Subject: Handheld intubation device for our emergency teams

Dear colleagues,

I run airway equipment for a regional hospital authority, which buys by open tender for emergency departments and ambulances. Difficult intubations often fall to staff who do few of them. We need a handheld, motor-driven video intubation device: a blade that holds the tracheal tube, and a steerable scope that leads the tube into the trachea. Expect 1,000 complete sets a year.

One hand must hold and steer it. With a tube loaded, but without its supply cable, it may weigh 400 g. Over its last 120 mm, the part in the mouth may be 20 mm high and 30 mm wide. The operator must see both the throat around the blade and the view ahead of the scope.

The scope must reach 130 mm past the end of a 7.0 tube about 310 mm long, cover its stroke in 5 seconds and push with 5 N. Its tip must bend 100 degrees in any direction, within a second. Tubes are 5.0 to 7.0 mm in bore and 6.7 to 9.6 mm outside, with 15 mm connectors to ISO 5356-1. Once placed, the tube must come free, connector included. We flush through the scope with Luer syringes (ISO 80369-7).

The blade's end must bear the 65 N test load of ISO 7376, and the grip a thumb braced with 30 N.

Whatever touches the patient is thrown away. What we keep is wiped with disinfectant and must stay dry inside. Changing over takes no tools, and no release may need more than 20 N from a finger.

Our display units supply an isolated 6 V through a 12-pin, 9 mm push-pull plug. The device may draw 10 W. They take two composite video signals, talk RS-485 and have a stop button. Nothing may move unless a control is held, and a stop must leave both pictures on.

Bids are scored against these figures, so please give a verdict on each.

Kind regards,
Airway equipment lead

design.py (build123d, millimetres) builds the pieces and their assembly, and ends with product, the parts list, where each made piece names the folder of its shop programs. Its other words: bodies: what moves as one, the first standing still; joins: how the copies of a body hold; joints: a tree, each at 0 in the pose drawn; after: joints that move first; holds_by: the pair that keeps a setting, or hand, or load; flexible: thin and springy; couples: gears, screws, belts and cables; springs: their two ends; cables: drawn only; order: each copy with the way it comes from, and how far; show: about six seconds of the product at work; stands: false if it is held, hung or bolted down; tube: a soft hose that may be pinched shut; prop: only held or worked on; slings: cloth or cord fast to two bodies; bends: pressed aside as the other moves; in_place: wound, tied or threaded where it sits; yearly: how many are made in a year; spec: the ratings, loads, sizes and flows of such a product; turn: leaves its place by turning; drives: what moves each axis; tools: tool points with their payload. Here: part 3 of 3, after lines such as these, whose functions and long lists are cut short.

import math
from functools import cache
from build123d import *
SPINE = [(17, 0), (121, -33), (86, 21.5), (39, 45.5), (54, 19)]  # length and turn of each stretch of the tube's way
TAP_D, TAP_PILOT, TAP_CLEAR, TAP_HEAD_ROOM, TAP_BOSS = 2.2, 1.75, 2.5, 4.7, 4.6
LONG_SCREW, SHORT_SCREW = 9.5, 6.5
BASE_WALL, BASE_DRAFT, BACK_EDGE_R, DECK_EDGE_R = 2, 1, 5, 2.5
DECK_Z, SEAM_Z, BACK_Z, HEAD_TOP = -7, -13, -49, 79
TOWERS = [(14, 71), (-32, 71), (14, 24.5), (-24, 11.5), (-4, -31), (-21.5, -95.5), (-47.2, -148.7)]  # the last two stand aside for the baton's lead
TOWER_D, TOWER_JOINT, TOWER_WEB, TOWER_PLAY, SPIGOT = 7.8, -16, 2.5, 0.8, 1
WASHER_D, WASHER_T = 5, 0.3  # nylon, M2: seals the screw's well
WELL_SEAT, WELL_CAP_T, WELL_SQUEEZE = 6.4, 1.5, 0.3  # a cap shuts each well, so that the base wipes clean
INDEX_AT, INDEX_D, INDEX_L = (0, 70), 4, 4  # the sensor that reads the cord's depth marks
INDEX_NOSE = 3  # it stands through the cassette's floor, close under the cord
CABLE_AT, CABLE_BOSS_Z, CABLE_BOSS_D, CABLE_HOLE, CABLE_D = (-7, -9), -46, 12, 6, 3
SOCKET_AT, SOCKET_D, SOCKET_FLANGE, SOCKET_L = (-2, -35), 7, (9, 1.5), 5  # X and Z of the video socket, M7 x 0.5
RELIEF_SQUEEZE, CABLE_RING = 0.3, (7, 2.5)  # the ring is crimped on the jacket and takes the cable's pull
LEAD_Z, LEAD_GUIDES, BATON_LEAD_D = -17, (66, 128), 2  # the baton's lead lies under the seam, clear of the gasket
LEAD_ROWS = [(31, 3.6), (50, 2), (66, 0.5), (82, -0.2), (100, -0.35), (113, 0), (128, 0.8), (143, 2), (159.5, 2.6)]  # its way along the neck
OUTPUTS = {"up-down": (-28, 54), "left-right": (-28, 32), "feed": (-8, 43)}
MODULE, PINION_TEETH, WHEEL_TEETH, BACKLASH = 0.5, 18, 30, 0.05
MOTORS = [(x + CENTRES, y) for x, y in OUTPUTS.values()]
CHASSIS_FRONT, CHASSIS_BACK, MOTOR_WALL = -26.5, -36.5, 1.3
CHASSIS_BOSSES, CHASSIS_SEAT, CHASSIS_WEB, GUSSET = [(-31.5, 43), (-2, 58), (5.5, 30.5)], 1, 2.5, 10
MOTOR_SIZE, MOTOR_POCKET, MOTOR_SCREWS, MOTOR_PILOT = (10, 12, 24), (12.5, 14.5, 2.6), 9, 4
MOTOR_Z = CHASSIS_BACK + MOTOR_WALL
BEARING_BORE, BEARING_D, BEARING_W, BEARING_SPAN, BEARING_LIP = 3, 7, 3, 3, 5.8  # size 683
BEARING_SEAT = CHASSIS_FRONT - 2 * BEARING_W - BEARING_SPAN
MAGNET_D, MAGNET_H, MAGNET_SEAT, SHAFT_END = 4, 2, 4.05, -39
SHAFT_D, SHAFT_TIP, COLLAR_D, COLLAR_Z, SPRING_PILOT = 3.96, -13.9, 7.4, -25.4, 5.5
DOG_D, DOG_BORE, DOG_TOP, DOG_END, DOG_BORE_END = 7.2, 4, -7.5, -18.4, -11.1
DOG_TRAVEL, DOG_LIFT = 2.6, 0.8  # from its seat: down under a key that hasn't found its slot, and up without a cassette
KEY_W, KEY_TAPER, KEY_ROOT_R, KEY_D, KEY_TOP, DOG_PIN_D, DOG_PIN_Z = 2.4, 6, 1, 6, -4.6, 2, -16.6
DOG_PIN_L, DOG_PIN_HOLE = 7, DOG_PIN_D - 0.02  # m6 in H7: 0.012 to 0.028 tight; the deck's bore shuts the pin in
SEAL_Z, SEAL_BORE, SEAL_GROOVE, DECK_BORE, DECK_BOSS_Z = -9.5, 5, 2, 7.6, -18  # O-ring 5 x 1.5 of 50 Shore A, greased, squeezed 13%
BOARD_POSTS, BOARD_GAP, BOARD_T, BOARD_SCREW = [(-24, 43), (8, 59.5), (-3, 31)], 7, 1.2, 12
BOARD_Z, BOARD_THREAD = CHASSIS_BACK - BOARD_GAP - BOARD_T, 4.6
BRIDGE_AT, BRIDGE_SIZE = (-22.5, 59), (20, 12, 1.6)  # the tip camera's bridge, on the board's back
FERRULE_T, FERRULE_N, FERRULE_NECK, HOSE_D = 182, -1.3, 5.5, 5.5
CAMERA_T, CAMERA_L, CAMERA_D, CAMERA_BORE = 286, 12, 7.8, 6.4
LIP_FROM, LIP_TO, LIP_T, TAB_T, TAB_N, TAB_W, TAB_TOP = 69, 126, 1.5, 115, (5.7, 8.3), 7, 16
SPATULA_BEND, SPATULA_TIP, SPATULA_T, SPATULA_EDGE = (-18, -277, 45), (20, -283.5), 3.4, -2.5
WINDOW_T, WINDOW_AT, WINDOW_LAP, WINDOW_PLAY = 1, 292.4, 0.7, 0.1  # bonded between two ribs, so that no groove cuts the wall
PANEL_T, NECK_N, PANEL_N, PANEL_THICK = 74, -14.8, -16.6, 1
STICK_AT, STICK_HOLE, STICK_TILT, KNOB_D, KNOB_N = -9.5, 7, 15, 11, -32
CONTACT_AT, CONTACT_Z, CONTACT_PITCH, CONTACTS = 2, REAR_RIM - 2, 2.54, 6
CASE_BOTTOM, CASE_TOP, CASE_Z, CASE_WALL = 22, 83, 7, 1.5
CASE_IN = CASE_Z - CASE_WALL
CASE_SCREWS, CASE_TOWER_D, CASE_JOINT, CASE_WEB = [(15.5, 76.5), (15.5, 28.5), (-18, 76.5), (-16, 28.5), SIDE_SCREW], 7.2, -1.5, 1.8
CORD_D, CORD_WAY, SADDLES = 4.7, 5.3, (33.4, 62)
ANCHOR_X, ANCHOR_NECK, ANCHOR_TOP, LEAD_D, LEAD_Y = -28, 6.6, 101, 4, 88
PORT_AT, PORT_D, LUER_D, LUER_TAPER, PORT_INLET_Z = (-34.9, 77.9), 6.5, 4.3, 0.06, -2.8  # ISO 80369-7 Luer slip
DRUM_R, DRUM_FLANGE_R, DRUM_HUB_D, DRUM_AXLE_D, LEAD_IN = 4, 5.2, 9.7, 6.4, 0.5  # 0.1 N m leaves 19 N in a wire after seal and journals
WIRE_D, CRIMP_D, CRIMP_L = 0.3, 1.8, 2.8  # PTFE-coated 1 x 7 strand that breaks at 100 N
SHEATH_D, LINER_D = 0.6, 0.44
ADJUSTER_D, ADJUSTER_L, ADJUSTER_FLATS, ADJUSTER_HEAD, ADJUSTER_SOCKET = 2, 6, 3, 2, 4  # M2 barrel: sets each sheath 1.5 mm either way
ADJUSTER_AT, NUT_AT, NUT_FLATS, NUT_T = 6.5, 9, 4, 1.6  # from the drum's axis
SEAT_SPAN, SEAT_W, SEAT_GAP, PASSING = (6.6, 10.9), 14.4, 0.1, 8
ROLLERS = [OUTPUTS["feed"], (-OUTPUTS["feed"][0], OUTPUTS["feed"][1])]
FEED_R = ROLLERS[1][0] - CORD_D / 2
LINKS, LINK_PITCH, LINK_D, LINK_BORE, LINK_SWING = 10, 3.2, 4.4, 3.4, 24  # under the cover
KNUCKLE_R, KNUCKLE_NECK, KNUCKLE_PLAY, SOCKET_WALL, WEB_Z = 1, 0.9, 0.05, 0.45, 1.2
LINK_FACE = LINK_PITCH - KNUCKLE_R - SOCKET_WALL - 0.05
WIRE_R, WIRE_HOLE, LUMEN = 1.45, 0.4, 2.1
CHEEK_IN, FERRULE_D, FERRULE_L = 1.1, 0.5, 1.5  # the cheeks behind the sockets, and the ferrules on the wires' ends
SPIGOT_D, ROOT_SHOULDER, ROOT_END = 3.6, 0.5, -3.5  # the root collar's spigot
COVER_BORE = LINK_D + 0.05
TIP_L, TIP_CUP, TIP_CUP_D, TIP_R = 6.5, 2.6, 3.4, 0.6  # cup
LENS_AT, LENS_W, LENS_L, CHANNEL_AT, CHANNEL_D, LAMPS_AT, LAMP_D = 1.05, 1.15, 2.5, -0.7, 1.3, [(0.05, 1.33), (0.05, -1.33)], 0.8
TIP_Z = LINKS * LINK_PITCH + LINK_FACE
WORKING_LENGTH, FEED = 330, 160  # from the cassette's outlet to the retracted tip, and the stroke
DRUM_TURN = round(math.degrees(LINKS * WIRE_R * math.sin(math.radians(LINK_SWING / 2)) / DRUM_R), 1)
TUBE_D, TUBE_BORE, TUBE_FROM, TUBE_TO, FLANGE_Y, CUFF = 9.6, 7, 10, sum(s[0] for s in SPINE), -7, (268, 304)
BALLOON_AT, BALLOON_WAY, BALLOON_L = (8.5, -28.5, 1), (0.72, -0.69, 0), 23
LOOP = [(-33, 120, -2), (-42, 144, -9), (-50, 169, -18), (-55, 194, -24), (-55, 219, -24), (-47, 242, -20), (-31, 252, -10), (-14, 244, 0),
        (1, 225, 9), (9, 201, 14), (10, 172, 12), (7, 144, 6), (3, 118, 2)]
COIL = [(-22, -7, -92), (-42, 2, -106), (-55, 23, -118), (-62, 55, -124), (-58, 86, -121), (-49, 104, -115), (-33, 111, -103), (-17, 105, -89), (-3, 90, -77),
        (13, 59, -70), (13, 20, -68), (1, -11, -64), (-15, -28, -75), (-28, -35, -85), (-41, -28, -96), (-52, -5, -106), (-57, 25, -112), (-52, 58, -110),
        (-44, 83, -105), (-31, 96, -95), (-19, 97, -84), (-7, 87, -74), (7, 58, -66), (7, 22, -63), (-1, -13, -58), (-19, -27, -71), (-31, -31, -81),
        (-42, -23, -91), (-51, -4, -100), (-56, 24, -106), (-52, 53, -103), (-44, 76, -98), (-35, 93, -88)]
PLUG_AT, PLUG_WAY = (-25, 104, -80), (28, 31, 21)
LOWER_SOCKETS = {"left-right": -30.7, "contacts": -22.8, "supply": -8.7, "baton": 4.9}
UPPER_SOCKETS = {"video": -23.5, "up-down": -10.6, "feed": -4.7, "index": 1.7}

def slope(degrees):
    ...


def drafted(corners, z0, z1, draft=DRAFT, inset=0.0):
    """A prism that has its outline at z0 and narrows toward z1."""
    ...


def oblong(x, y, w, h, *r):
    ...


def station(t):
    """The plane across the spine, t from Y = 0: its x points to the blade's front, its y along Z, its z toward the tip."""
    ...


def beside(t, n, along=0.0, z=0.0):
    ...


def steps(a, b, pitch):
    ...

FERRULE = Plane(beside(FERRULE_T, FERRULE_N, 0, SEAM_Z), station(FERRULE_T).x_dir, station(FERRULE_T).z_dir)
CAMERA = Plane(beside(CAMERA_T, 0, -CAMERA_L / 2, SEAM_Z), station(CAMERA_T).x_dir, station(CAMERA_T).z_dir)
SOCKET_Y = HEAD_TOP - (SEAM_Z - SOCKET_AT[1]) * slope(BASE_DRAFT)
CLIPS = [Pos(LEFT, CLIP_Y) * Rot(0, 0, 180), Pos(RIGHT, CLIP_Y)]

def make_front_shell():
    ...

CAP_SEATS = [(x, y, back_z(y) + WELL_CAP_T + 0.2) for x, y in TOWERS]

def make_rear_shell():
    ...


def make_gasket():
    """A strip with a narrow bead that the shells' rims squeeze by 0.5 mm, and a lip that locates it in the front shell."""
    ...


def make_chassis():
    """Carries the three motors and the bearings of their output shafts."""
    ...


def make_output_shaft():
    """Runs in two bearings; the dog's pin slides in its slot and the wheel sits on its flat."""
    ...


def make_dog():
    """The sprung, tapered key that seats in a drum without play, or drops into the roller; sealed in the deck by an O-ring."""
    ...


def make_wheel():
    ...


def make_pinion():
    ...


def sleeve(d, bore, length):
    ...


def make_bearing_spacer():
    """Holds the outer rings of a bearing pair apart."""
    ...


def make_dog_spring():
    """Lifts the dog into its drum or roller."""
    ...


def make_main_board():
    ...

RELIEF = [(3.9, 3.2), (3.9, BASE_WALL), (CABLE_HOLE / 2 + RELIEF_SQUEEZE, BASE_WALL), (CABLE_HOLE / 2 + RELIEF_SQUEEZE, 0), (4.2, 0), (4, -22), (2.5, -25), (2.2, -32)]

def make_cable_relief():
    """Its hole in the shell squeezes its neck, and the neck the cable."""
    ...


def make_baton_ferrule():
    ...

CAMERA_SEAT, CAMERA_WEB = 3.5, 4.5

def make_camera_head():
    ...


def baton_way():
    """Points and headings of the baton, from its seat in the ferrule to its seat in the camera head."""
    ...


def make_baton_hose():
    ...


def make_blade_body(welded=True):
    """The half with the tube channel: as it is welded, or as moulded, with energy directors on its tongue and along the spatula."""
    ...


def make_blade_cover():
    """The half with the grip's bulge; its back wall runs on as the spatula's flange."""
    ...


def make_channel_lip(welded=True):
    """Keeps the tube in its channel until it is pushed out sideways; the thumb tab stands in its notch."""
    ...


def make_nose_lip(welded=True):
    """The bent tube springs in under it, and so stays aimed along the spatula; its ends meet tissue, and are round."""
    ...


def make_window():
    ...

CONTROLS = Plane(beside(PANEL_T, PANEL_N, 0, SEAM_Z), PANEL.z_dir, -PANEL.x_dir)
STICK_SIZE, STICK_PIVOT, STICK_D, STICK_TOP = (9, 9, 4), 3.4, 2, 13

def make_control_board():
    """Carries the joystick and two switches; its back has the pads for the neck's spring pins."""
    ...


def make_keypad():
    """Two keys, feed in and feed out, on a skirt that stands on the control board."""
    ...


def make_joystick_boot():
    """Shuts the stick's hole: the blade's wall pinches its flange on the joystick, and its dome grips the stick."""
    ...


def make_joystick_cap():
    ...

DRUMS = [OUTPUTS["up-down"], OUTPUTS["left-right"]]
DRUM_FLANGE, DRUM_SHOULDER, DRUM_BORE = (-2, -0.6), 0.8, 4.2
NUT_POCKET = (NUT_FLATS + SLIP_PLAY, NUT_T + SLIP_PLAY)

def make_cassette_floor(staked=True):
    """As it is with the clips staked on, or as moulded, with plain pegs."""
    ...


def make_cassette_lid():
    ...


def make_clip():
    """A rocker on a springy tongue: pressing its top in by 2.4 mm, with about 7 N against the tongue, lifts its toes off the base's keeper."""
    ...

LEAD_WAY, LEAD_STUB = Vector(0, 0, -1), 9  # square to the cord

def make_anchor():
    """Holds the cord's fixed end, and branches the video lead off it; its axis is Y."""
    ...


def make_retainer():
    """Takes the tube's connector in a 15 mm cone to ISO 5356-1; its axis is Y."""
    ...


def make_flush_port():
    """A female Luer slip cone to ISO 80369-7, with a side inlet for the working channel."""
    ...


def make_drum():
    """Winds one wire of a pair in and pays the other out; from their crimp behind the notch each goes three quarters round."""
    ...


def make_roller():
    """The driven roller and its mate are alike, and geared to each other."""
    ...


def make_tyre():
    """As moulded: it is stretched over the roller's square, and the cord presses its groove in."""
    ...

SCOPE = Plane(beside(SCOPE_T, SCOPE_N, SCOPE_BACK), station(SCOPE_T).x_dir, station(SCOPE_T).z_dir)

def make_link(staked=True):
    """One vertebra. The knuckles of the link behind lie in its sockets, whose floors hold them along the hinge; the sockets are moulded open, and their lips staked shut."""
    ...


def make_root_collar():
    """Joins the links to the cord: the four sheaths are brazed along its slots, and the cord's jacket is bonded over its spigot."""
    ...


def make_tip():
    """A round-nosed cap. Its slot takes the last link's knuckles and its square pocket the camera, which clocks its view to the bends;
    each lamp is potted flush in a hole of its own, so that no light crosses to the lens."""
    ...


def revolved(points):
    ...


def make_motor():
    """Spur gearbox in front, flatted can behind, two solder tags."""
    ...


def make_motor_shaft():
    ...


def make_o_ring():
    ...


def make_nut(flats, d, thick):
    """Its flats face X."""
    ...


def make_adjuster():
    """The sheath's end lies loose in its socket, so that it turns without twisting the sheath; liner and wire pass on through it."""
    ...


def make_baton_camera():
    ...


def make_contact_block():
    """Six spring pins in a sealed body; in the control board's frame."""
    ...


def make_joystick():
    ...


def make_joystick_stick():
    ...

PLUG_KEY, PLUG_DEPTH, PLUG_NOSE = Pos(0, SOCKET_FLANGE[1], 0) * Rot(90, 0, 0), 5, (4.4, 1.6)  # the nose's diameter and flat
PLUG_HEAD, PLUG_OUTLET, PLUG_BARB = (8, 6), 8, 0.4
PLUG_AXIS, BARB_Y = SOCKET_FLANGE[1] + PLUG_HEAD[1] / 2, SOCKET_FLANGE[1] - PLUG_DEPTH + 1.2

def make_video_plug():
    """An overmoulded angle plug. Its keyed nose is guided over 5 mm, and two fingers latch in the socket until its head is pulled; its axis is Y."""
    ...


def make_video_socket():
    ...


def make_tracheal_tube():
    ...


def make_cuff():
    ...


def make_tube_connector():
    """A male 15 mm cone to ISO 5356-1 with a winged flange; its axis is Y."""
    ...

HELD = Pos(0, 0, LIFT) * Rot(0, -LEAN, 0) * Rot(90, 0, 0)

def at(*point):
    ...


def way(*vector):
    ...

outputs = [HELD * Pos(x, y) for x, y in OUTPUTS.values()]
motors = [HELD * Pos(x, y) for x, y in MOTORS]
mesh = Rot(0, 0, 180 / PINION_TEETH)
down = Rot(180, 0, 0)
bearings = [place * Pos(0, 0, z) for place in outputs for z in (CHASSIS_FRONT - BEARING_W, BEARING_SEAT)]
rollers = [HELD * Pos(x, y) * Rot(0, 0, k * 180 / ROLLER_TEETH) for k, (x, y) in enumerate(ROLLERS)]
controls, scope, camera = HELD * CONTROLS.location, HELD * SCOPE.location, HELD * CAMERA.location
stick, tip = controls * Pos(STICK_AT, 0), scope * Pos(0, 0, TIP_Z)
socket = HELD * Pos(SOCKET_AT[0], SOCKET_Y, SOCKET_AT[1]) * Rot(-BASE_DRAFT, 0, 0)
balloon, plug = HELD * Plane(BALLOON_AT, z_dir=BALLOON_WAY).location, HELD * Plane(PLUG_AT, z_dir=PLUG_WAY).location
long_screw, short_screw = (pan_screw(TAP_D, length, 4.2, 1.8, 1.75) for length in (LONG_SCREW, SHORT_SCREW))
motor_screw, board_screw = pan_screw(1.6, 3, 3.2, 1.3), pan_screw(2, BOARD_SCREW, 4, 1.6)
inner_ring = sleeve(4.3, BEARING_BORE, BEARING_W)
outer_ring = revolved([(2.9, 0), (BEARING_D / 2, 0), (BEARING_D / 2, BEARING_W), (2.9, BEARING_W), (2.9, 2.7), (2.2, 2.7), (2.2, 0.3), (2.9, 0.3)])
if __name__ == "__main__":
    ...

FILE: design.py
    motor, motor_shaft, pinion, wheel, shaft, dog = make_motor(), make_motor_shaft(), make_pinion(), make_wheel(), make_output_shaft(), make_dog()
    bearing_spacer, dog_spring, o_ring = make_bearing_spacer(), make_dog_spring(), make_o_ring()
    dog_pin, magnet, board_spacer = sleeve(DOG_PIN_D, 0, DOG_PIN_L), sleeve(MAGNET_D, 0, MAGNET_H), sleeve(4, 2.2, BOARD_GAP)
    clip, drum, roller, tyre, link = make_clip(), make_drum(), make_roller(), make_tyre(), make_link()
    washer, well_cap, crimp = sleeve(WASHER_D, TAP_D, WASHER_T), sleeve(WELL_SEAT + WELL_SQUEEZE, 0, WELL_CAP_T), sleeve(CRIMP_D, 2 * WIRE_D, CRIMP_L)
    adjuster, nut, wire_ferrule = make_adjuster(), make_nut(NUT_FLATS, ADJUSTER_D, NUT_T), sleeve(FERRULE_D, WIRE_D, FERRULE_L)
    sheath_ends = [place * Pos(x, 0) * Rot(-90, 0, 0) for place in outputs[:2] for x in (-DRUM_R, DRUM_R)]
    lamp, tip_camera = sleeve(LAMP_D - 0.05, 0, 1.5), drafted(oblong(0, 0, LENS_W - 0.05, LENS_W - 0.05), 0, LENS_L, 0)
    index_sensor = revolved([(0, INDEX_NOSE), (INDEX_D / 2, INDEX_NOSE, LEAD_IN), (INDEX_D / 2, -INDEX_L), (INDEX_D / 2 + 0.7, -INDEX_L), (INDEX_D / 2 + 0.7, -INDEX_L - 2), (0, -INDEX_L - 2)])
    pilot_balloon = revolved([(0, 0), (1.2, 0), (4.4, 4, 4), (4.4, 15, 10), (3.2, BALLOON_L - 3), (3.2, BALLOON_L), (2.6, BALLOON_L), (2.6, BALLOON_L - 3), (0, BALLOON_L - 3)])
    valve = revolved([(0, -3), (2.6, -3), (2.6, 0), (3.4, 0), (3.4, 11, 0.8), (2.15, 11), (2, 4), (0, 4)])
    plug_boot = revolved([(0, 0), (2.2, 0), (3.6, 13), (2.8, 13), (2.8, 17), (0, 17)])
    plug_body = revolved([(0, 17), (2.8, 17), (2.8, 13), (4, 13), (4, 18), (4.5, 18), (4.5, 28), (4.1, 28.5), (4.5, 29), (4.5, 39), (3.5, 39), (3.5, 47), (2.8, 47), (2.8, 43), (0, 43)])

    assembly = Compound(children=[
        HELD * make_front_shell(),  # Front shell-1
        HELD * make_rear_shell(),  # Rear shell-1
        HELD * make_gasket(),  # Gasket-1
        *[HELD * Pos(x, y, TOWER_JOINT - TOWER_WEB) * down * washer for x, y in TOWERS],  # Sealing washer
        *[HELD * Pos(x, y, TOWER_JOINT - TOWER_WEB - WASHER_T) * down * long_screw for x, y in TOWERS],  # Base screw
        *[HELD * Pos(seat) * down * well_cap for seat in CAP_SEATS],  # Well cap
        HELD * Pos(*INDEX_AT, DECK_Z) * index_sensor,  # Index sensor-1
        HELD * make_chassis(),  # Chassis-1
        *[HELD * Pos(x, y, CHASSIS_FRONT - CHASSIS_SEAT - CHASSIS_WEB) * down * long_screw for x, y in CHASSIS_BOSSES],  # Base screw
        *[place * Pos(0, 0, MOTOR_Z) * motor for place in motors],  # Gear motor
        *[place * mesh * motor_shaft for place in motors],  # Gear motor shaft
        *[place * Pos(0, y / 2, CHASSIS_BACK) * down * motor_screw for place in motors for y in (MOTOR_SCREWS, -MOTOR_SCREWS)],  # Motor screw
        *[place * mesh * pinion for place in motors],  # Pinion
        *[place * wheel for place in outputs],  # Spur gear
        *[place * Pos(0, 0, SHAFT_END - MAGNET_H) * magnet for place in outputs],  # Encoder magnet
        *[place * shaft for place in outputs],  # Output shaft
        *[place * inner_ring for place in bearings],  # Bearing inner ring
        *[place * outer_ring for place in bearings],  # Bearing outer ring
        *[place * Pos(0, 0, BEARING_SEAT + BEARING_W) * bearing_spacer for place in outputs],  # Bearing spacer
        *[place * dog for place in outputs],  # Drive dog
        *[place * Pos(-DOG_PIN_L / 2, 0, DOG_PIN_Z) * Rot(0, 90, 0) * dog_pin for place in outputs],  # Dog pin
        *[place * Pos(0, 0, COLLAR_Z) * dog_spring for place in outputs],  # Dog spring
        *[place * Pos(0, 0, SEAL_Z) * o_ring for place in outputs],  # Dog seal
        HELD * Pos(0, 0, BOARD_Z) * make_main_board(),  # Main board-1
        HELD * Pos(*BRIDGE_AT, BOARD_Z) * down * drafted(oblong(0, 0, *BRIDGE_SIZE[:2]), 0, BRIDGE_SIZE[2], 0),  # Camera bridge-1
        *[HELD * Pos(x, y, BOARD_Z + BOARD_T) * board_spacer for x, y in BOARD_POSTS],  # Board spacer
        *[HELD * Pos(x, y, BOARD_Z) * down * board_screw for x, y in BOARD_POSTS],  # Board screw
        controls * make_contact_block(),  # Contact block-1
        socket * make_video_socket(),  # Video socket-1
        socket * Pos(0, -BASE_WALL) * Rot(90, 0, 0) * make_nut(SOCKET_FLANGE[0], SOCKET_D, 2),  # Socket nut-1
        HELD * Pos(*CABLE_AT, CABLE_BOSS_Z) * make_cable_relief(),  # Cable relief-1
        HELD * Pos(*CABLE_AT, CABLE_BOSS_Z + RELIEF[0][1]) * sleeve(CABLE_RING[0], CABLE_D, CABLE_RING[1]),  # Cable ring-1
        plug * plug_boot,  # Supply plug boot-1
        plug * plug_body,  # Supply plug-1
        HELD * FERRULE.location * make_baton_ferrule(),  # Baton ferrule-1
        HELD * make_baton_hose(),  # Baton hose-1
        camera * make_camera_head(),  # Camera head-1
        camera * make_baton_camera(),  # Baton camera-1
        camera * Pos(0, 0, CAMERA_L - 0.8) * sleeve(CAMERA_BORE - 0.1, 0, 0.7),  # Cover glass-1
        HELD * make_blade_body(),  # Blade body-1
        HELD * make_blade_cover(),  # Blade cover-1
        HELD * make_channel_lip(),  # Channel lip-1
        HELD * make_nose_lip(),  # Nose lip-1
        HELD * station(WINDOW_AT).location * make_window(),  # Window-1
        controls * make_control_board(),  # Control board-1
        controls * make_keypad(),  # Keypad-1
        stick * make_joystick(),  # Joystick-1
        stick * make_joystick_stick(),  # Joystick stick-1
        stick * make_joystick_boot(),  # Joystick boot-1
        stick * make_joystick_cap(),  # Joystick cap-1
        HELD * make_cassette_floor(),  # Cassette floor-1
        HELD * make_cassette_lid(),  # Cassette lid-1
        *[HELD * Pos(x, y, CASE_JOINT - CASE_WEB) * down * short_screw for x, y in CASE_SCREWS],  # Cassette screw
        *[place * Pos(0, 0, ADJUSTER_AT) * adjuster for place in sheath_ends],  # Sheath adjuster
        *[place * Pos(0, 0, NUT_AT + 0.03 - NUT_POCKET[1] / 2) * nut for place in sheath_ends],  # Adjuster nut
        *[place * drum for place in outputs[:2]],  # Wire drum
        *[place * Pos(0, DRUM_BORE / 2 - 0.15) * Rot(90, 0, 0) * crimp for place in outputs[:2]],  # Crimp sleeve
        *[place * roller for place in rollers],  # Feed roller
        *[place * tyre for place in rollers],  # Roller tyre
        *[HELD * side * clip for side in CLIPS],  # Clip
        HELD * Pos(ANCHOR_X, 0) * make_anchor(),  # Cord anchor-1
        socket * make_video_plug(),  # Video plug-1
        HELD * make_retainer(),  # Tube retainer-1
        HELD * Pos(*PORT_AT) * Rot(0, 0, 90) * make_flush_port(),  # Flush port-1
        scope * make_root_collar(),  # Root collar-1
        scope * Pos(0, 0, ROOT_END) * sleeve(LINK_D, SPIGOT_D + 0.05, ROOT_SHOULDER - ROOT_END),  # Cord end-1
        *[scope * Pos(0, 0, k * LINK_PITCH) * Rot(0, 0, 90 * (k % 2)) * link for k in range(1, LINKS + 1)],  # Bending link
        *[tip * Rot(0, 0, 90 * k) * Pos(WIRE_R - KNUCKLE_PLAY / 2, 0) * wire_ferrule for k in range(4)],  # Wire ferrule
        scope * Pos(0, 0, ROOT_END) * sleeve(CORD_D, COVER_BORE, TIP_Z + TIP_CUP + 1 - ROOT_END),  # Bending cover-1
        tip * make_tip(),  # Scope tip-1
        tip * Pos(LENS_AT, 0, TIP_L - LENS_L) * tip_camera,  # Tip camera-1
        *[tip * Pos(x, y, TIP_L - 1.5) * lamp for x, y in LAMPS_AT],  # Tip lamp
        HELD * make_tracheal_tube(),  # Tracheal tube-1
        HELD * make_cuff(),  # Tube cuff-1
        HELD * make_tube_connector(),  # Tube connector-1
        balloon * pilot_balloon,  # Pilot balloon-1
        balloon * Pos(0, 0, BALLOON_L) * valve,  # Pilot valve-1
    ])


# ---------------------------------------------------------------- Product

SERVOS = list(OUTPUTS)
ALL = (1, 2, 3)
FACE, REAR, CORD, SOCKET_WAY = (0, 0, 1), (0, 0, -1), (0, 1, 0), (0, 1, -slope(BASE_DRAFT))
WHITE, GREY, DARK = "#e9e9ee plastic", "#4b4f53 plastic", "#2b2d30 plastic"
MOTOR = "coreless DC gear motor 6 V 3 W, 150:1, 10 x 12, flatted shaft 3 x 5, with suppression capacitor"
JOYSTICK = "two-axis miniature joystick 9 x 9, 10 kOhm, self-centring"
SUPPLY_PLUG = "push-pull plug, 12 pins, 9 mm, with bend relief"
TRACHEAL_TUBE = "cuffed tracheal tube 7.0 to ISO 5361"
LINK_BODIES = ["scope", *(f"link {k}" for k in range(1, LINKS + 1))]


def copies(name, *numbers):
    return [f"{name}-{k}" for k in numbers]


def made(name, material, finish, **more):
    return {name: {"folder": name.lower().replace(" ", "_"), "material": material, "finish": finish, **more}}


def put(names, direction, travel):
    return {"put": [names] if isinstance(names, str) else names, "from": way(*Vector(direction)), "travel": travel}


def moves(*vectors):
    return [[Vector(v).length * c for c in way(*v)] for v in vectors]


def in_scope(x, y, z):
    return SCOPE.from_local_coords((x, y, z))


def headings(points):
    """The way that a cable runs at each of its points."""
    points = [Vector(*p) for p in points]
    legs = [(b - a).normalized() for a, b in zip(points, points[1:])]
    return [(a + b).normalized() for a, b in zip(legs[:1] + legs, legs + legs[-1:])]


def cable(d, finish, stops):
    """Stops are points on the frame, or pairs of a body and a point."""
    bodies, points = zip(*(stop if len(tuple(stop)) == 2 else ("frame", stop) for stop in stops))
    return {"d": d, "finish": finish, "through": [[body, at(*p), way(*h)] for body, p, h in zip(bodies, points, headings(points))]}

CORD_RUN = [(ANCHOR_X, CASE_TOP - 2.5, 0), (ANCHOR_X, CASE_TOP + 6, 0), (ANCHOR_X, LEAD_Y + 3, 0), (ANCHOR_X, ANCHOR_TOP + 1, 0), *LOOP,
            *((0, y, 0) for y in (CASE_TOP + 8, CASE_TOP, ROLLERS[0][1] + 9, ROLLERS[0][1], ROLLERS[0][1] - 9, CASE_BOTTOM, 0)),
            *(tuple(beside(t, 0)) for t in steps(SPINE[0][0], 250, 15))]
PINCH = CORD_RUN.index((0, ROLLERS[0][1], 0))
LEAD_ROOT = Vector(ANCHOR_X, LEAD_Y, 0) + LEAD_WAY * 3
VIDEO_BOW = [(-27.7, 87.1, -15), (-26.5, 85.3, -22), (-23.5, 83.8, -28.5), (-18, 83.2, -33.3)]
# From the flush port the working channel lies in a wide bow between screw tower, saddle and adjusters, so that its thin wall doesn't kink
CHANNEL_BOW = [(-26.5, 76.8, -3), (-22.8, 73.8, -3.3), (-17.8, 71.2, -3.3), (-11, 70.1, -3), (-7.2, 67.5, -3), (-6, 63, -3), (-8.3, 58.8, -3), (-13, 57.3, -3), (-17.3, 59.4, -3),
               (-19.2, 64, -3), (-21.2, 69.8, -2.5), (-25, 73.5, -1.8), (-27.2, 76.8, -1)]


def in_cord(n, z):
    """The way of a wire or tube that lies so far off the cord's axis, from the anchor to the bending section."""
    sides = [Vector(FACE).cross(h).normalized() for h in headings(CORD_RUN)]
    return [*(Vector(p) + side * n + h.cross(side) * z for p, h, side in zip(CORD_RUN, headings(CORD_RUN), sides)), ("scope", in_scope(n, z, ROOT_END - 1))]


def in_links(n, z):
    return [(body, in_scope(n, z, k * LINK_PITCH + (WEB_Z + LINK_FACE) / 2)) for k, body in enumerate(LINK_BODIES)]


def pull_wire(servo, side):
    """A wire from its crimp in the drum to its ferrule on the last link; and its liner and close-wound sheath, from its adjuster to the end of its slot in the root collar."""
    x, y = OUTPUTS[servo]
    n, z = (-side * WIRE_R, 0) if servo == "up-down" else (0, side * WIRE_R)
    turns = [(1.2, 0), (DRUM_R - 1.4, 0), (DRUM_R - 0.5, 7), *((DRUM_R + 0.05, a) for a in range(30, 250, 35))]
    wrap = [(f"{servo} drum", (x - side * r * math.sin(math.radians(a)), y + r * math.cos(math.radians(a)), side * WIRE_D * (0.6 if a else 0.5))) for r, a in turns]
    head = ADJUSTER_AT + ADJUSTER_L + ADJUSTER_HEAD
    seat = [(x + side * DRUM_R, y + along, 0) for along in (ADJUSTER_AT - 0.2, head - ADJUSTER_SOCKET, head - 1, head + 0.2)]
    passing = [(5.4, -3.5), (6.9, 1.5), (PASSING, SEAT_SPAN[0]), (PASSING, SEAT_SPAN[1]), (6.6, head + 0.5)] if servo == "left-right" else []
    sheathed = [*seat, *((x + side * dx, DRUMS[0][1] + dy, 0) for dx, dy in (*passing, (2.8, 19.5))), *in_cord(n, z)]
    collar = ("scope", in_scope(n, z, ROOT_SHOULDER))
    return [cable(WIRE_D, "steel", [*wrap, (x + side * (DRUM_R + 0.05), y + 1, 0), *sheathed, *in_links(n, z), (LINK_BODIES[-1], in_scope(n, z, TIP_Z + FERRULE_L))]),
            cable(LINER_D, "white plastic", [*sheathed, collar]), cable(SHEATH_D, "steel", [*sheathed[1:], collar])]


PIN_Z = BOARD_Z + BOARD_T + 1.6


def lower_socket(name, dx=0.0):
    return [(LOWER_SOCKETS[name] + dx, y, PIN_Z) for y in (21.5, 19.5)]


def upper_socket(name, dx=0.0):
    return [(UPPER_SOCKETS[name] + dx, y, PIN_Z) for y in (65.5, 67.5)]


def motor_leads(servo):
    x, y = MOTORS[SERVOS.index(servo)]
    top = MOTOR_Z + MOTOR_SIZE[2] + 0.7
    for side, colour in ((1, "#c0281e plastic"), (-1, "black plastic")):
        tag, dx = y + 4 * side, side / 2
        if servo == "left-right":
            lane = x + 8 - side
            run = [*lower_socket(servo, dx), (-31 + dx, 17.5, -37), (-31.5 + dx, 20, -27), (-25, 23.5 + dx, -21), (x, 23.5 + dx, -20), (lane - 1.5, 23.8 + dx, -19), (lane, tag - 2, -16.5), (x + 6.5, tag, -11.5)]
        else:
            lane, socket = x + 8 - side, UPPER_SOCKETS[servo] + dx
            run = [*upper_socket(servo, dx), (socket, 69.6, -38.5), (socket, 68, -26), (lane, 63, -20), (lane, tag + 2, -16), (x + 6.5, tag, -11.5)]
        yield cable(0.7, colour, [*run, (x + 3.5, tag, top), (x + 0.5, tag, top)])


def contact_lead(k):
    """The wire to the spring pin that stands k pitches from the block's middle."""
    along = CONTACT_AT + k * CONTACT_PITCH
    return cable(0.6, "#77797d plastic", [*lower_socket("contacts", k), (-16 + k * 0.7, 16, -39 + k * 0.4), (-12, 8, -35 + k * 0.7), (-11.5, -4, -27 + k * 0.7), (-10.8, -31, -19 + k * 0.7),
                                          *(beside(PANEL_T, -6.8 + k * 0.65, a, CONTACT_Z) for a in (-16, along - 9, along - 2.5)), beside(PANEL_T, NECK_N + 4.4, along, CONTACT_Z)])


def lamp_lead(x, y):
    """An enamelled wire from the video lead to a lamp, through a corner of the links' lumen."""
    n, z = x + 0.45, math.copysign(0.7, y)
    ends = [(LINK_BODIES[-1], in_scope(x, y, TIP_Z + along)) for along in (TIP_CUP - 0.2, TIP_CUP + 0.5, TIP_L - 1.5)]
    return cable(0.15, "copper", [LEAD_ROOT, *in_cord(n, z)[2:], *in_links(n, z), (LINK_BODIES[-1], in_scope(n, z, TIP_Z + FERRULE_L - 0.3)), *ends])


def servo_steps(k):
    front, rear = 2 * k - 1, 2 * k
    return [put([f"Bearing inner ring-{rear}", f"Bearing outer ring-{rear}"], FACE, 15), put(f"Bearing spacer-{k}", FACE, 12),
            put([f"Bearing inner ring-{front}", f"Bearing outer ring-{front}"], FACE, 10), put(f"Output shaft-{k}", FACE, 20),
            put(f"Spur gear-{k}", REAR, 10), put(f"Encoder magnet-{k}", REAR, 6), put(f"Dog spring-{k}", FACE, 15),
            put(f"Drive dog-{k}", FACE, 10), put(f"Dog pin-{k}", (-1, 0, 0), 8), put(f"Dog seal-{k}", FACE, 8)]


WIRE_FERRULES, WELL_CAPS = copies("Wire ferrule", 1, 2, 3, 4), copies("Well cap", *range(1, len(TOWERS) + 1))

product = {
    "name": "Handheld image-guided intubation robot",
    "yearly": 1000,
    "pieces": {
        **made("Front shell", "PC-ABS", WHITE), **made("Rear shell", "PC-ABS", WHITE), **made("Gasket", "silicone", "#c9cbd0 plastic"),
        **made("Chassis", "aluminium 6061-T6", "aluminium"),
        **made("Pinion", "brass C360", "brass"), **made("Spur gear", "brass C360", "brass"),
        **made("Output shaft", "stainless steel 303", "stainless steel"), **made("Drive dog", "stainless steel 303", "stainless steel"),
        **made("Bearing spacer", "stainless steel 303", "stainless steel"), **made("Dog spring", "stainless steel 304", "stainless steel"),
        **made("Main board", "FR4", "green plastic"), **made("Control board", "FR4", "white plastic"), **made("Cable relief", "TPE", DARK),
        **made("Baton ferrule", "stainless steel 303", "stainless steel"), **made("Camera head", "stainless steel 303", "stainless steel"),
        **made("Blade body", "PC", "clear", set=True), **made("Blade cover", "PC", "clear"), **made("Window", "PC", "clear"),
        **made("Channel lip", "PC", "clear", set=True), **made("Nose lip", "PC", "clear", set=True),
        **made("Keypad", "silicone", WHITE), **made("Joystick boot", "silicone", "#8d9096 plastic"), **made("Joystick cap", "ABS", "#8d9096 plastic"),
        **made("Cassette floor", "ABS", GREY, set=True), **made("Cassette lid", "ABS", GREY), **made("Tube retainer", "ABS", GREY),
        **made("Clip", "acetal (POM)", "#0b5fa8 plastic"), **made("Cord anchor", "TPU", "#3a3d40 plastic"), **made("Flush port", "ABS", DARK),
        **made("Wire drum", "acetal (POM)", DARK), **made("Feed roller", "acetal (POM)", DARK), **made("Roller tyre", "silicone", DARK),
        **made("Bending link", "stainless steel 316", "stainless steel", set=True), **made("Root collar", "stainless steel 316", "stainless steel"), **made("Scope tip", "PC", "black plastic"),
        "Base screw": {"bought": f"TAPPING {TAP_D}x{LONG_SCREW}"},
        "Cassette screw": {"bought": f"TAPPING {TAP_D}x{SHORT_SCREW}"},
        # Motor and board screws take thread lock; none goes on the screws in plastic
        "Motor screw": {"bought": "ISO7045 M1.6x3"},
        "Board screw": {"bought": f"ISO7045 M2x{BOARD_SCREW}"},
        "Sealing washer": {"bought": "NYLON M2"},
        "Board spacer": {"bought": f"spacer sleeve 4 x 2.2 x {BOARD_GAP}", "material": "aluminium 6061-T6", "finish": "aluminium"},
        "Well cap": {"bought": f"silicone blanking plug {WELL_SEAT + WELL_SQUEEZE:g} x {WELL_CAP_T}", "material": "silicone", "finish": WHITE},
        "Crimp sleeve": {"bought": f"crimp sleeve {CRIMP_D} x {2 * WIRE_D:g} x {CRIMP_L}", "material": "stainless steel 304", "finish": "steel"},
        "Wire ferrule": {"bought": f"crimp ferrule {FERRULE_D} x {WIRE_D} x {FERRULE_L}", "material": "stainless steel 304", "finish": "steel"},
        "Sheath adjuster": {"bought": f"barrel adjuster M{ADJUSTER_D} x {ADJUSTER_L} with hexagon {ADJUSTER_FLATS}, for a {SHEATH_D} sheath", "material": "brass C360", "finish": "nickel",
                            "threads": [{"male": True, "d": ADJUSTER_D, "pitch": 0.4, "from": [0, 0, 0], "to": [0, 0, ADJUSTER_L]}]},
        "Adjuster nut": {"bought": f"ISO4032 M{ADJUSTER_D}"},
        "Cable ring": {"bought": "crimp ring for 3 mm cable", "material": "brass C260", "finish": "nickel"},
        "Bearing inner ring": {"bought": "BEARING 683"}, "Bearing outer ring": {"bought": "BEARING 683"},
        "Dog pin": {"bought": f"ISO2338 {DOG_PIN_D}x{DOG_PIN_L}"}, "Dog seal": {"bought": "ORING 5x1.5"},
        "Encoder magnet": {"bought": f"diametrically magnetised NdFeB disc magnet {MAGNET_D} x {MAGNET_H}, N35, nickel-plated", "finish": "nickel", "grams": 0.19},
        "Gear motor": {"bought": MOTOR, "finish": "steel", "grams": 9.5,
                       "threads": [{"male": False, "d": 1.6, "pitch": 0.35, "from": [0, y / 2, 0], "to": [0, y / 2, 2.5]} for y in (MOTOR_SCREWS, -MOTOR_SCREWS)]},
        "Gear motor shaft": {"bought": MOTOR, "finish": "steel", "grams": 0.5},
        "Contact block": {"bought": "sealed spring-pin connector, 6 ball-nosed pins, 2.54 mm, stroke 1.4", "material": "PBT-GF30", "finish": "black plastic"},
        "Video socket": {"bought": "sealed push-pull panel socket, 7 contacts, M7 x 0.5, with O-ring", "material": "stainless steel 303", "finish": "stainless steel", "grams": 2,
                         "threads": [{"male": True, "d": SOCKET_D, "pitch": 0.5, "from": [0, -0.5, 0], "to": [0, -SOCKET_L, 0]}]},
        "Socket nut": {"bought": "panel nut M7 x 0.5, 9 across flats, 2 thick", "material": "stainless steel 303", "finish": "stainless steel",
                       "threads": [{"male": False, "d": SOCKET_D, "pitch": 0.5, "from": [0, 0, 0], "to": [0, 0, 2]}]},
        "Video plug": {"bought": "overmoulded push-pull angle plug, self-latching, 7 contacts", "material": "PPSU", "finish": DARK},
        "Camera bridge": {"bought": "solder-down bridge module 20 x 12 for a four-wire camera (OV426 and composite encoder): 4 MHz clock, 1 V video into 75 ohm, 3.3 V 0.4 W",
                          "material": "FR4", "finish": "black plastic", "grams": 0.8},
        "Index sensor": {"bought": f"sealed infrared reflex sensor, barrel {INDEX_D} x {INDEX_L + INDEX_NOSE} mm, 3.3 V 10 mA", "material": "PC", "finish": "black plastic"},
        "Supply plug": {"bought": SUPPLY_PLUG, "material": "brass C360", "finish": "chrome", "grams": 9},
        "Supply plug boot": {"bought": SUPPLY_PLUG, "material": "TPU", "finish": DARK},
        "Baton hose": {"bought": "TPU hose 5.5 x 3", "material": "TPU", "finish": "#b9bcc2 plastic", "tube": HOSE_D},
        "Baton camera": {"bought": "CMOS camera module 6.3 mm, 120 degrees, composite video out, with LED ring and locating pin, 3.3 V 0.2 W", "material": "PC", "finish": "black plastic", "grams": 0.5},
        "Cover glass": {"bought": "sapphire window 6.3 x 0.7", "material": "glass", "finish": "clear"},
        "Joystick": {"bought": JOYSTICK, "material": "PBT-GF30", "finish": "black plastic", "grams": 0.7},
        "Joystick stick": {"bought": JOYSTICK, "material": "stainless steel 303", "finish": "steel", "grams": 0.3},
        "Bending cover": {"bought": "thin-walled soft TPU hose 4.7 x 4.45", "material": "TPU", "finish": "black rubber", "tube": CORD_D},
        # The last 4 mm of the cord's own jacket, necked hot so that the cover laps it; listed apart from the cord
        "Cord end": {"bought": "braided TPU hose 4.7 x 3.65", "material": "TPU", "finish": "black rubber", "tube": LINK_D},
        "Tip camera": {"bought": "CMOS camera module 1.1 x 1.1 mm (OVM6946) with cover glass, 120 degrees, four wires: supply, ground, clock, analog out; 3.3 V 25 mW", "material": "glass", "finish": "black plastic"},
        "Tip lamp": {"bought": "white LED lamp 0.75 mm, 3 V 20 mA", "material": "PC", "finish": "#f4e9a8 plastic"},
        "Tracheal tube": {"bought": TRACHEAL_TUBE, "material": "PVC", "finish": "clear", "tube": TUBE_D, "flexible": True, "prop": True},
        "Tube cuff": {"bought": TRACHEAL_TUBE, "material": "PVC", "finish": "clear", "flexible": True, "prop": True},
        "Tube connector": {"bought": TRACHEAL_TUBE, "material": "PP", "finish": "#cfe0f4 plastic", "prop": True},
        "Pilot balloon": {"bought": "pilot balloon with Luer valve", "material": "PVC", "finish": "#2447b5 plastic", "grams": 0.5},
        "Pilot valve": {"bought": "pilot balloon with Luer valve", "material": "PP", "finish": "#eee6e0 plastic"},
    },
    "bodies": {
        "frame": [],
        **{f"{name} rotor": [f"Gear motor shaft-{k}", f"Pinion-{k}"] for k, name in enumerate(SERVOS, 1)},
        **{f"{name} output": [f"Output shaft-{k}", f"Spur gear-{k}", f"Encoder magnet-{k}", *copies("Bearing inner ring", 2 * k - 1, 2 * k)] for k, name in enumerate(SERVOS, 1)},
        **{f"{name} dog": [f"Drive dog-{k}", f"Dog pin-{k}", f"Dog seal-{k}"] for k, name in enumerate(SERVOS, 1)},
        "up-down drum": ["Wire drum-1", "Crimp sleeve-1"], "left-right drum": ["Wire drum-2", "Crimp sleeve-2"],
        "roller": ["Feed roller-1", "Roller tyre-1"], "idler": ["Feed roller-2", "Roller tyre-2"],
        "scope": ["Root collar-1", "Cord end-1", "Bending cover-1"],
        **{f"link {k}": [f"Bending link-{k}"] for k in range(1, LINKS)},
        LINK_BODIES[-1]: [f"Bending link-{LINKS}", *WIRE_FERRULES, "Scope tip-1", "Tip camera-1", "Tip lamp-1", "Tip lamp-2"],
        "stick": ["Joystick stick-1", "Joystick cap-1"],
    },
    "joins": [
        *([f"Pinion-{k}", f"Gear motor shaft-{k}", "glue"] for k in ALL), *([f"Spur gear-{k}", f"Output shaft-{k}", "glue"] for k in ALL),
        *([f"Encoder magnet-{k}", f"Spur gear-{k}", "glue"] for k in ALL),
        *([f"Dog pin-{k}", f"Drive dog-{k}", "press"] for k in ALL),
        *([f"Bearing outer ring-{k}", "Chassis-1", "glue"] for k in range(1, 7)), *([f"Bearing inner ring-{k}", f"Output shaft-{(k + 1) // 2}", "glue"] for k in range(1, 7)),
        ["Camera bridge-1", "Main board-1", "solder"], ["Contact block-1", "Rear shell-1", "glue"], ["Cable relief-1", "Rear shell-1", "snap"],
        ["Index sensor-1", "Front shell-1", "glue"], *([cap, "Rear shell-1", "press"] for cap in WELL_CAPS),
        # The ferrule is bonded into the rear shell; on the front shell its glue is a sealant that peels when the base is opened
        ["Baton ferrule-1", "Rear shell-1", "glue"], ["Baton ferrule-1", "Front shell-1", "glue"], ["Baton hose-1", "Baton ferrule-1", "glue"], ["Baton hose-1", "Camera head-1", "glue"],
        ["Baton camera-1", "Camera head-1", "glue"], ["Cover glass-1", "Camera head-1", "glue"],
        # Ultrasonic welds: body and lips are moulded with energy directors, which melt flat as they sink into place
        ["Blade cover-1", "Blade body-1", "weld"], ["Channel lip-1", "Blade body-1", "weld"], ["Nose lip-1", "Blade body-1", "weld"], ["Blade cover-1", "Rear shell-1", "snap"],
        ["Window-1", "Blade cover-1", "glue"], ["Window-1", "Blade body-1", "glue"],
        ["Joystick-1", "Control board-1", "solder"], ["Joystick cap-1", "Joystick stick-1", "glue"],
        # The case is shut on slack wires; the adjusters are then turned until each wire holds 3 N with the tip straight, and locked with a drop of adhesive
        *([f"Sheath adjuster-{k}", "Cassette floor-1", "glue"] for k in range(1, 5)),
        ["Clip-1", "Cassette floor-1", "stake"], ["Clip-2", "Cassette floor-1", "stake"],
        ["Clip-1", "Front shell-1", "snap"], ["Clip-2", "Front shell-1", "snap"],
        ["Video plug-1", "Video socket-1", "snap"],
        ["Roller tyre-1", "Feed roller-1", "press"], ["Roller tyre-2", "Feed roller-2", "press"],
        ["Cord end-1", "Root collar-1", "glue"], *(["Bending cover-1", name, "glue"] for name in ("Cord end-1", "Root collar-1", "Scope tip-1")),
        # Soft solder, which leaves the drawn wire hard
        *([ferrule, f"Bending link-{LINKS}", "solder"] for ferrule in WIRE_FERRULES),
        *([name, "Scope tip-1", "glue"] for name in (f"Bending link-{LINKS}", "Tip camera-1", "Tip lamp-1", "Tip lamp-2")),
    ],
    "joints": [
        # The cord's marks end the stroke: bands every 5 mm, black to the eye, that the index sensor counts, and a wide one at each end, on which the
        # controller homes and stops whatever the tyres have slipped. The cord follows the tube's curve; a straight slide
        {"name": "feed", "type": "slide", "on": "frame", "moves": "scope", "at": at(*SCOPE.origin), "axis": way(*SCOPE.z_dir), "range": [0, FEED]},
        # The range is what 120 degrees at the tip take with rigid wires; the controller adds their stretch, up to the drums' stops
        *({"name": name, "type": "hinge", "on": "frame", "moves": f"{name} output", "at": at(*OUTPUTS[name], CHASSIS_FRONT), "axis": way(*FACE),
           "range": [-DRUM_TURN, DRUM_TURN], "after": {"feed": 100}} for name in SERVOS[:2]),
        {"name": "feed output", "type": "hinge", "on": "frame", "moves": "feed output", "at": at(*ROLLERS[0], CHASSIS_FRONT), "axis": way(*FACE)},
        *({"name": f"{name} rotor", "type": "hinge", "on": "frame", "moves": f"{name} rotor", "at": at(*xy, MOTOR_Z), "axis": way(*FACE)} for name, xy in zip(SERVOS, MOTORS)),
        *({"name": f"{name} dog", "type": "slide", "on": f"{name} output", "moves": f"{name} dog", "at": at(*xy, DOG_PIN_Z), "axis": way(*REAR), "range": [0, DOG_TRAVEL]} for name, xy in OUTPUTS.items()),
        *({"name": body, "type": "hinge", "on": "frame", "moves": body, "at": at(*xy, -CASE_IN), "axis": way(*FACE)}
          for body, xy in zip(("up-down drum", "left-right drum", "roller", "idler"), (*DRUMS, *ROLLERS))),
        *({"name": f"bend {k}", "type": "hinge", "on": LINK_BODIES[k - 1], "moves": LINK_BODIES[k], "at": at(*in_scope(0, 0, k * LINK_PITCH)),
           "axis": way(*(SCOPE.y_dir if k % 2 else SCOPE.x_dir)), "range": [-LINK_SWING, LINK_SWING], "after": {"feed": 100}} for k in range(1, LINKS + 1)),
        # The joystick keeps no setting: its own spring returns it to the middle
        {"name": "joystick", "type": "ball", "on": "frame", "moves": "stick", "at": at(*CONTROLS.from_local_coords((STICK_AT, 0, STICK_PIVOT))), "axis": way(*CONTROLS.z_dir),
         "range": [-STICK_TILT, STICK_TILT], "holds_by": ["Joystick-1", "Joystick stick-1"]},
    ],
    "couples": [
        {"follows": "roller", "drive": "feed", "ratio": -math.degrees(1 / FEED_R), "cable": True},
        {"follows": "feed output", "drive": "roller", "ratio": 1, "between": ["Drive dog-3", "Feed roller-1"]},
        *({"follows": f"{name} rotor", "drive": "feed output" if name == "feed" else name, "ratio": -WHEEL_TEETH / PINION_TEETH, "between": [f"Pinion-{k}", f"Spur gear-{k}"]} for k, name in enumerate(SERVOS, 1)),
        *({"follows": f"{name} drum", "drive": name, "ratio": 1, "between": [f"Wire drum-{k}", f"Drive dog-{k}"]} for k, name in enumerate(SERVOS[:2], 1)),
        {"follows": "idler", "drive": "roller", "ratio": -1, "between": ["Feed roller-2", "Feed roller-1"]},
        *({"follows": f"bend {k}", "drive": f"{SERVOS[1 - k % 2]} drum", "ratio": LINK_SWING / DRUM_TURN, "cable": True} for k in range(1, LINKS + 1)),
    ],
    "springs": [{"copy": f"Dog spring-{k}", "from": [f"{name} output", at(*xy, COLLAR_Z)], "to": [f"{name} dog", at(*xy, DOG_END)]} for k, (name, xy) in enumerate(OUTPUTS.items(), 1)],
    # The cover is a hose, bonded over the tip and over the root collar and the cord's end, that bends with the links
    "slings": [["Bending cover-1", "scope", LINK_BODIES[-1]]],
    "bends": [["Joystick boot-1", "Joystick stick-1"], ["Joystick boot-1", "Joystick cap-1"]],
    "drives": [
        *({"joint": name, "by": [f"Gear motor-{k}", f"Gear motor shaft-{k}"], "rated": 0.1, "peak": 0.16, "speed": 60} for k, name in enumerate(SERVOS[:2], 1)),
        {"joint": "feed", "by": ["Gear motor-3", "Gear motor shaft-3"], "rated": 5, "peak": 8, "speed": 40},
    ],
    "tools": [{"on": "Scope tip-1", "at": at(*in_scope(0, 0, TIP_Z + TIP_L)), "payload_kg": 0.02}],
    # Electrics. One 11-core cable brings 6 V (2 A at most) from the display to J1, and carries RS-485, the stop button's line and each video on a balanced pair of its own.
    # 6 V rail: fuse, reverse diode and TVS. Motor rail: 6 V through a MOSFET that is on only while five things hold, four of them in hardware: the controller asks for it
    # (a control is held, and reads within its window), the display's stop button is closed, the blade's presence pad is met, the scope's plug bridges its sensing pin to ground,
    # and comparators on the main board find a joystick wiper off its middle or a key pressed.
    # The controller's line is pulled low, so the rail is off while it resets; the MOSFET brings the rail up slowly, so that the cameras' supply doesn't dip.
    # 3.3 V rail, 0.3 A: a linear regulator, for controller, encoders, index sensor, cameras, camera bridge, joystick and keys.
    # Motors (0.6 A stalled): one DRV8231A each, which limits the bending motors to 0.5 A, by two leads from J2 (up-down), J3 (left-right) and J4 (feed). Encoders: an AS5600 under each output's diametral magnet.
    # The feed's is chopped at 0.35 A behind a choke, 0.28 A in the mean: 90 N mm, of which journals, seal and tyres take 32 to 42, which leaves 8.5 to 10 N on the cord.
    # Scope camera (supply, ground, clock, analog out), its lamps and the sensing pin: seven ways, by J5, the video socket, the video lead and the lead in the cord.
    # The bridge on the main board clocks that camera, takes its signal at high impedance and gives composite video to the buffer.
    # Baton camera and light: J6 and the lead in the baton. Index sensor: J8 and its lead.
    # Joystick, keys and presence pad: J7, six wires, and the contact block's spring pins, which press on the control board's pads.
    "cables": [
        cable(CORD_D, "black rubber", [*CORD_RUN[:PINCH], ("roller", CORD_RUN[PINCH]), *CORD_RUN[PINCH + 1:], ("scope", in_scope(0, 0, ROOT_END - 1)), ("scope", in_scope(0, 0, ROOT_END))]),
        *(c for servo in SERVOS[:2] for side in (-1, 1) for c in pull_wire(servo, side)),
        cable(CHANNEL_D, "clear", [(PORT_AT[0] + 2, PORT_AT[1], PORT_INLET_Z), (PORT_AT[0] + 4, PORT_AT[1], PORT_INLET_Z), *CHANNEL_BOW,
                                   *in_cord(-0.38, 0), *in_links(-0.38, 0), (LINK_BODIES[-1], in_scope(CHANNEL_AT, 0, TIP_Z + TIP_CUP + 0.5)), (LINK_BODIES[-1], in_scope(CHANNEL_AT, 0, TIP_Z + TIP_L))]),
        cable(0.7, "black plastic", [LEAD_ROOT, *in_cord(0.66, 0)[2:], *in_links(0.66, 0), (LINK_BODIES[-1], in_scope(LENS_AT, 0, TIP_Z + TIP_L - LENS_L))]),
        # The video lead lies in a quarter bow, 4 mm longer than its chord, so that neither the loop's swing nor its own length loads the plug
        cable(LEAD_D, "#3a3d40 plastic", [LEAD_ROOT, *(Vector(ANCHOR_X, LEAD_Y, 0) + LEAD_WAY * (LEAD_STUB - k) for k in (2, 0)), *VIDEO_BOW,
                                          *((SOCKET_AT[0] - PLUG_OUTLET - k, SOCKET_Y + PLUG_AXIS, SOCKET_AT[1]) for k in (1.5, 0))]),
        cable(CABLE_D, "white plastic", [*((LOWER_SOCKETS["supply"], y, PIN_Z + dz) for y, dz in ((21.5, 0.5), (18, 0.7))), *((CABLE_AT[0], y, z) for y, z in ((12, -36.5), (8, -28), (0, -23), (-7.5, -27.5))),
                                           *((*CABLE_AT, CABLE_BOSS_Z + z) for z in (11, 6.5, 4.5, 0, -16, -28, -33)), *COIL, Vector(PLUG_AT) - Vector(PLUG_WAY).normalized() * 4, PLUG_AT]),
        *(c for servo in SERVOS for c in motor_leads(servo)),
        # A flat cable, whose spare loop lies between the board's edge and the top wall, out of the board's way as the base is closed
        cable(0.6, "black plastic", [*upper_socket("video"), (UPPER_SOCKETS["video"] + 0.5, 69.6, -39.5), (-22.5, 70.5, -30), (-19, 71.5, -24), (-15.5, 72, -28), (-13, 72, -34.5),
                                     (-8, 71.5, SOCKET_AT[1]), (SOCKET_AT[0] - 2, 71.6, SOCKET_AT[1]), (SOCKET_AT[0], SOCKET_Y - SOCKET_L, SOCKET_AT[1])]),
        cable(1.2, "black plastic", [*upper_socket("index"), (UPPER_SOCKETS["index"] + 0.5, 70.6, -38), (2, 70.8, -28), (*INDEX_AT, -18), (*INDEX_AT, DECK_Z - INDEX_L - 2)]),
        *(contact_lead(k - (CONTACTS - 1) / 2) for k in range(CONTACTS)),
        *(lamp_lead(x + dx, y) for x, y in LAMPS_AT for dx in (-0.15, 0.15)),
        cable(BATON_LEAD_D, "black plastic", [*lower_socket("baton"), (4, 10, -37), (4, -6, -27.5), *(beside(t, n, 0, LEAD_Z) for t, n in LEAD_ROWS), FERRULE.from_local_coords((2, -2.3, -14)),
                                              FERRULE.from_local_coords((0, 0, -7)), FERRULE.from_local_coords((0, 0, -4)), *(p for p, _ in baton_way()), CAMERA.from_local_coords((0, 0, CAMERA_WEB))]),
        cable(1.2, "clear", [(4.8, -14, 2), (9.7, -20, 3), (11.5, -28, 4), (8.8, -35, 5), (2.9, -38, 6), BALLOON_AT]),
    ],
    "order": [
        {"group": "drive", "steps": [
            {"put": ["Chassis-1"]}, *(step for k in ALL for step in servo_steps(k)),
            *(put([f"Gear motor-{k}", f"Gear motor shaft-{k}"], FACE, 20) for k in ALL), put(copies("Motor screw", *range(1, 7)), REAR, 8), put(copies("Pinion", *ALL), REAR, 8)]},
        {"group": "board", "steps": [{"put": ["Main board-1"]}, put("Camera bridge-1", REAR, 5)]},
        {"group": "front", "steps": [
            {"put": ["Front shell-1"]}, put("Index sensor-1", REAR, 10), put("@drive", REAR, 45), put(copies("Base screw", 8, 9, 10), REAR, 20), put(copies("Board spacer", *ALL), REAR, 10),
            put("@board", REAR, 10), put(copies("Board screw", *ALL), REAR, 15), put("Gasket-1", REAR, 40)]},
        {"group": "base", "steps": [
            {"put": ["Rear shell-1"]}, put("Contact block-1", FACE, 10), put("Video socket-1", SOCKET_WAY, 12), put("Socket nut-1", -Vector(SOCKET_WAY), 8),
            put("Cable relief-1", REAR, 8), put("Cable ring-1", FACE, 10), put("Baton ferrule-1", FACE, 10),
            put("@front", FACE, 40), put(copies("Sealing washer", *range(1, 8)), REAR, 35), put(copies("Base screw", *range(1, 8)), REAR, 45), put(WELL_CAPS, REAR, 5)]},
        {"group": "head", "steps": [{"put": ["Camera head-1"]}, put("Baton camera-1", CAMERA.z_dir, 10), put("Cover glass-1", CAMERA.z_dir, 5)]},
        {"group": "controls", "steps": [{"put": ["Control board-1"]}, put(["Joystick-1", "Joystick stick-1"], CONTROLS.z_dir, 5), put("Joystick boot-1", CONTROLS.z_dir, 10), put("Keypad-1", CONTROLS.z_dir, 5)]},
        {"group": "blade", "steps": [
            {"put": ["Blade cover-1"]}, put("@controls", FACE, 15), put("Window-1", FACE, 12), put("Blade body-1", FACE, 15), put(["Channel lip-1", "Nose lip-1"], FACE, 8), put("Joystick cap-1", CONTROLS.z_dir, 10)]},
        *({"group": f"adjuster {k}", "steps": [{"put": [f"Sheath adjuster-{k}"]}, put(f"Adjuster nut-{k}", (0, -1, 0), 6)]} for k in range(1, 5)),
        {"group": "cassette", "steps": [
            {"put": ["Cassette floor-1"]}, put(copies("Wire drum", 1, 2), FACE, 15), put("Feed roller-1", FACE, 15), put("Feed roller-2", FACE, 15), put("Roller tyre-1", FACE, 12), put("Roller tyre-2", FACE, 12),
            put("Flush port-1", FACE, 15), put(["Cord anchor-1", "Tube retainer-1"], FACE, 15), put(copies("Crimp sleeve", 1, 2), FACE, 10), *(put(f"@adjuster {k}", FACE, 10) for k in range(1, 5)),
            put(copies("Clip", 1, 2), FACE, 25), put("Cassette lid-1", FACE, 15), put(copies("Cassette screw", *range(1, len(CASE_SCREWS) + 1)), REAR, 12)]},
        {"group": "tip", "steps": [{"put": ["Scope tip-1"]}, put(["Tip camera-1", "Tip lamp-1", "Tip lamp-2"], SCOPE.z_dir, 6)]},
        {"group": "bending section", "steps": [
            {"put": ["Root collar-1"]}, put("Cord end-1", -SCOPE.z_dir, 6), *(put(f"Bending link-{k}", SCOPE.z_dir, 6) for k in range(1, LINKS + 1)),
            put(WIRE_FERRULES, SCOPE.z_dir, 5), put("@tip", SCOPE.z_dir, 6), put("Bending cover-1", -SCOPE.z_dir, 45)]},
        {"put": ["@blade"]},
        {"put": ["@head"], "turn": {"at": at(7, -213.5, 0), "axis": way(*FACE), "angle": -55}, "path": moves((10, 31, 0), (39, 78, 0), (10, 40, 0), (3, 30, 0))},
        {"put": ["Baton hose-1"], "in_place": "threaded"},
        {"put": ["@base"], "turn": {"at": at(-460, 78, 0), "axis": way(*FACE), "angle": 16}, "from": way(*CORD), "travel": 60},
        put("@cassette", FACE, 25), put("Video plug-1", SOCKET_WAY, PLUG_DEPTH + 1),
        {"put": ["Tube connector-1"], "path": moves((0, -10.5, 0), (0, 0, 30))},
        {"put": ["Tracheal tube-1", "Tube cuff-1"], "in_place": "threaded"},
        put("@bending section", SCOPE.z_dir, 60),
        put(["Pilot balloon-1", "Pilot valve-1"], BALLOON_WAY, 20), put(["Supply plug boot-1", "Supply plug-1"], PLUG_WAY, 20),
    ],
    "show": [
        {"light": True, "seconds": 0.3},
        {"move": {"feed": 60}, "seconds": 1},
        {"move": {"up-down": 0.6 * DRUM_TURN}, "seconds": 0.7},
        {"move": {"up-down": 0, "left-right": 0.6 * DRUM_TURN}, "seconds": 0.7},
        {"move": {"up-down": -0.6 * DRUM_TURN, "left-right": 0}, "seconds": 0.7},
        {"move": {"up-down": 0, "left-right": -0.6 * DRUM_TURN}, "seconds": 0.7},
        {"move": {"left-right": 0, "feed": FEED}, "seconds": 1.4},
        {"move": {"feed": 0}, "seconds": 1.5},
    ],
    "stands": False,
    "spec": {"grams": 350, "volts": 6, "watts": 10,
             # The tongue on the spatula, with the test load of ISO 7376, which the hand takes at the blade's grip; and a thumb on the tab
             "loads": [{"on": "Blade body-1", "newtons": 65, "way": way(0, -1, 0), "at": at(SPATULA_TIP[0] - 8, SPATULA_TIP[1], SEAM_Z + 2)},
                       {"on": "Blade body-1", "newtons": 30, "way": way(*station(TAB_T).x_dir), "at": at(*beside(TAB_T, TAB_N[0], 0, TAB_TOP - 3))}]},
}
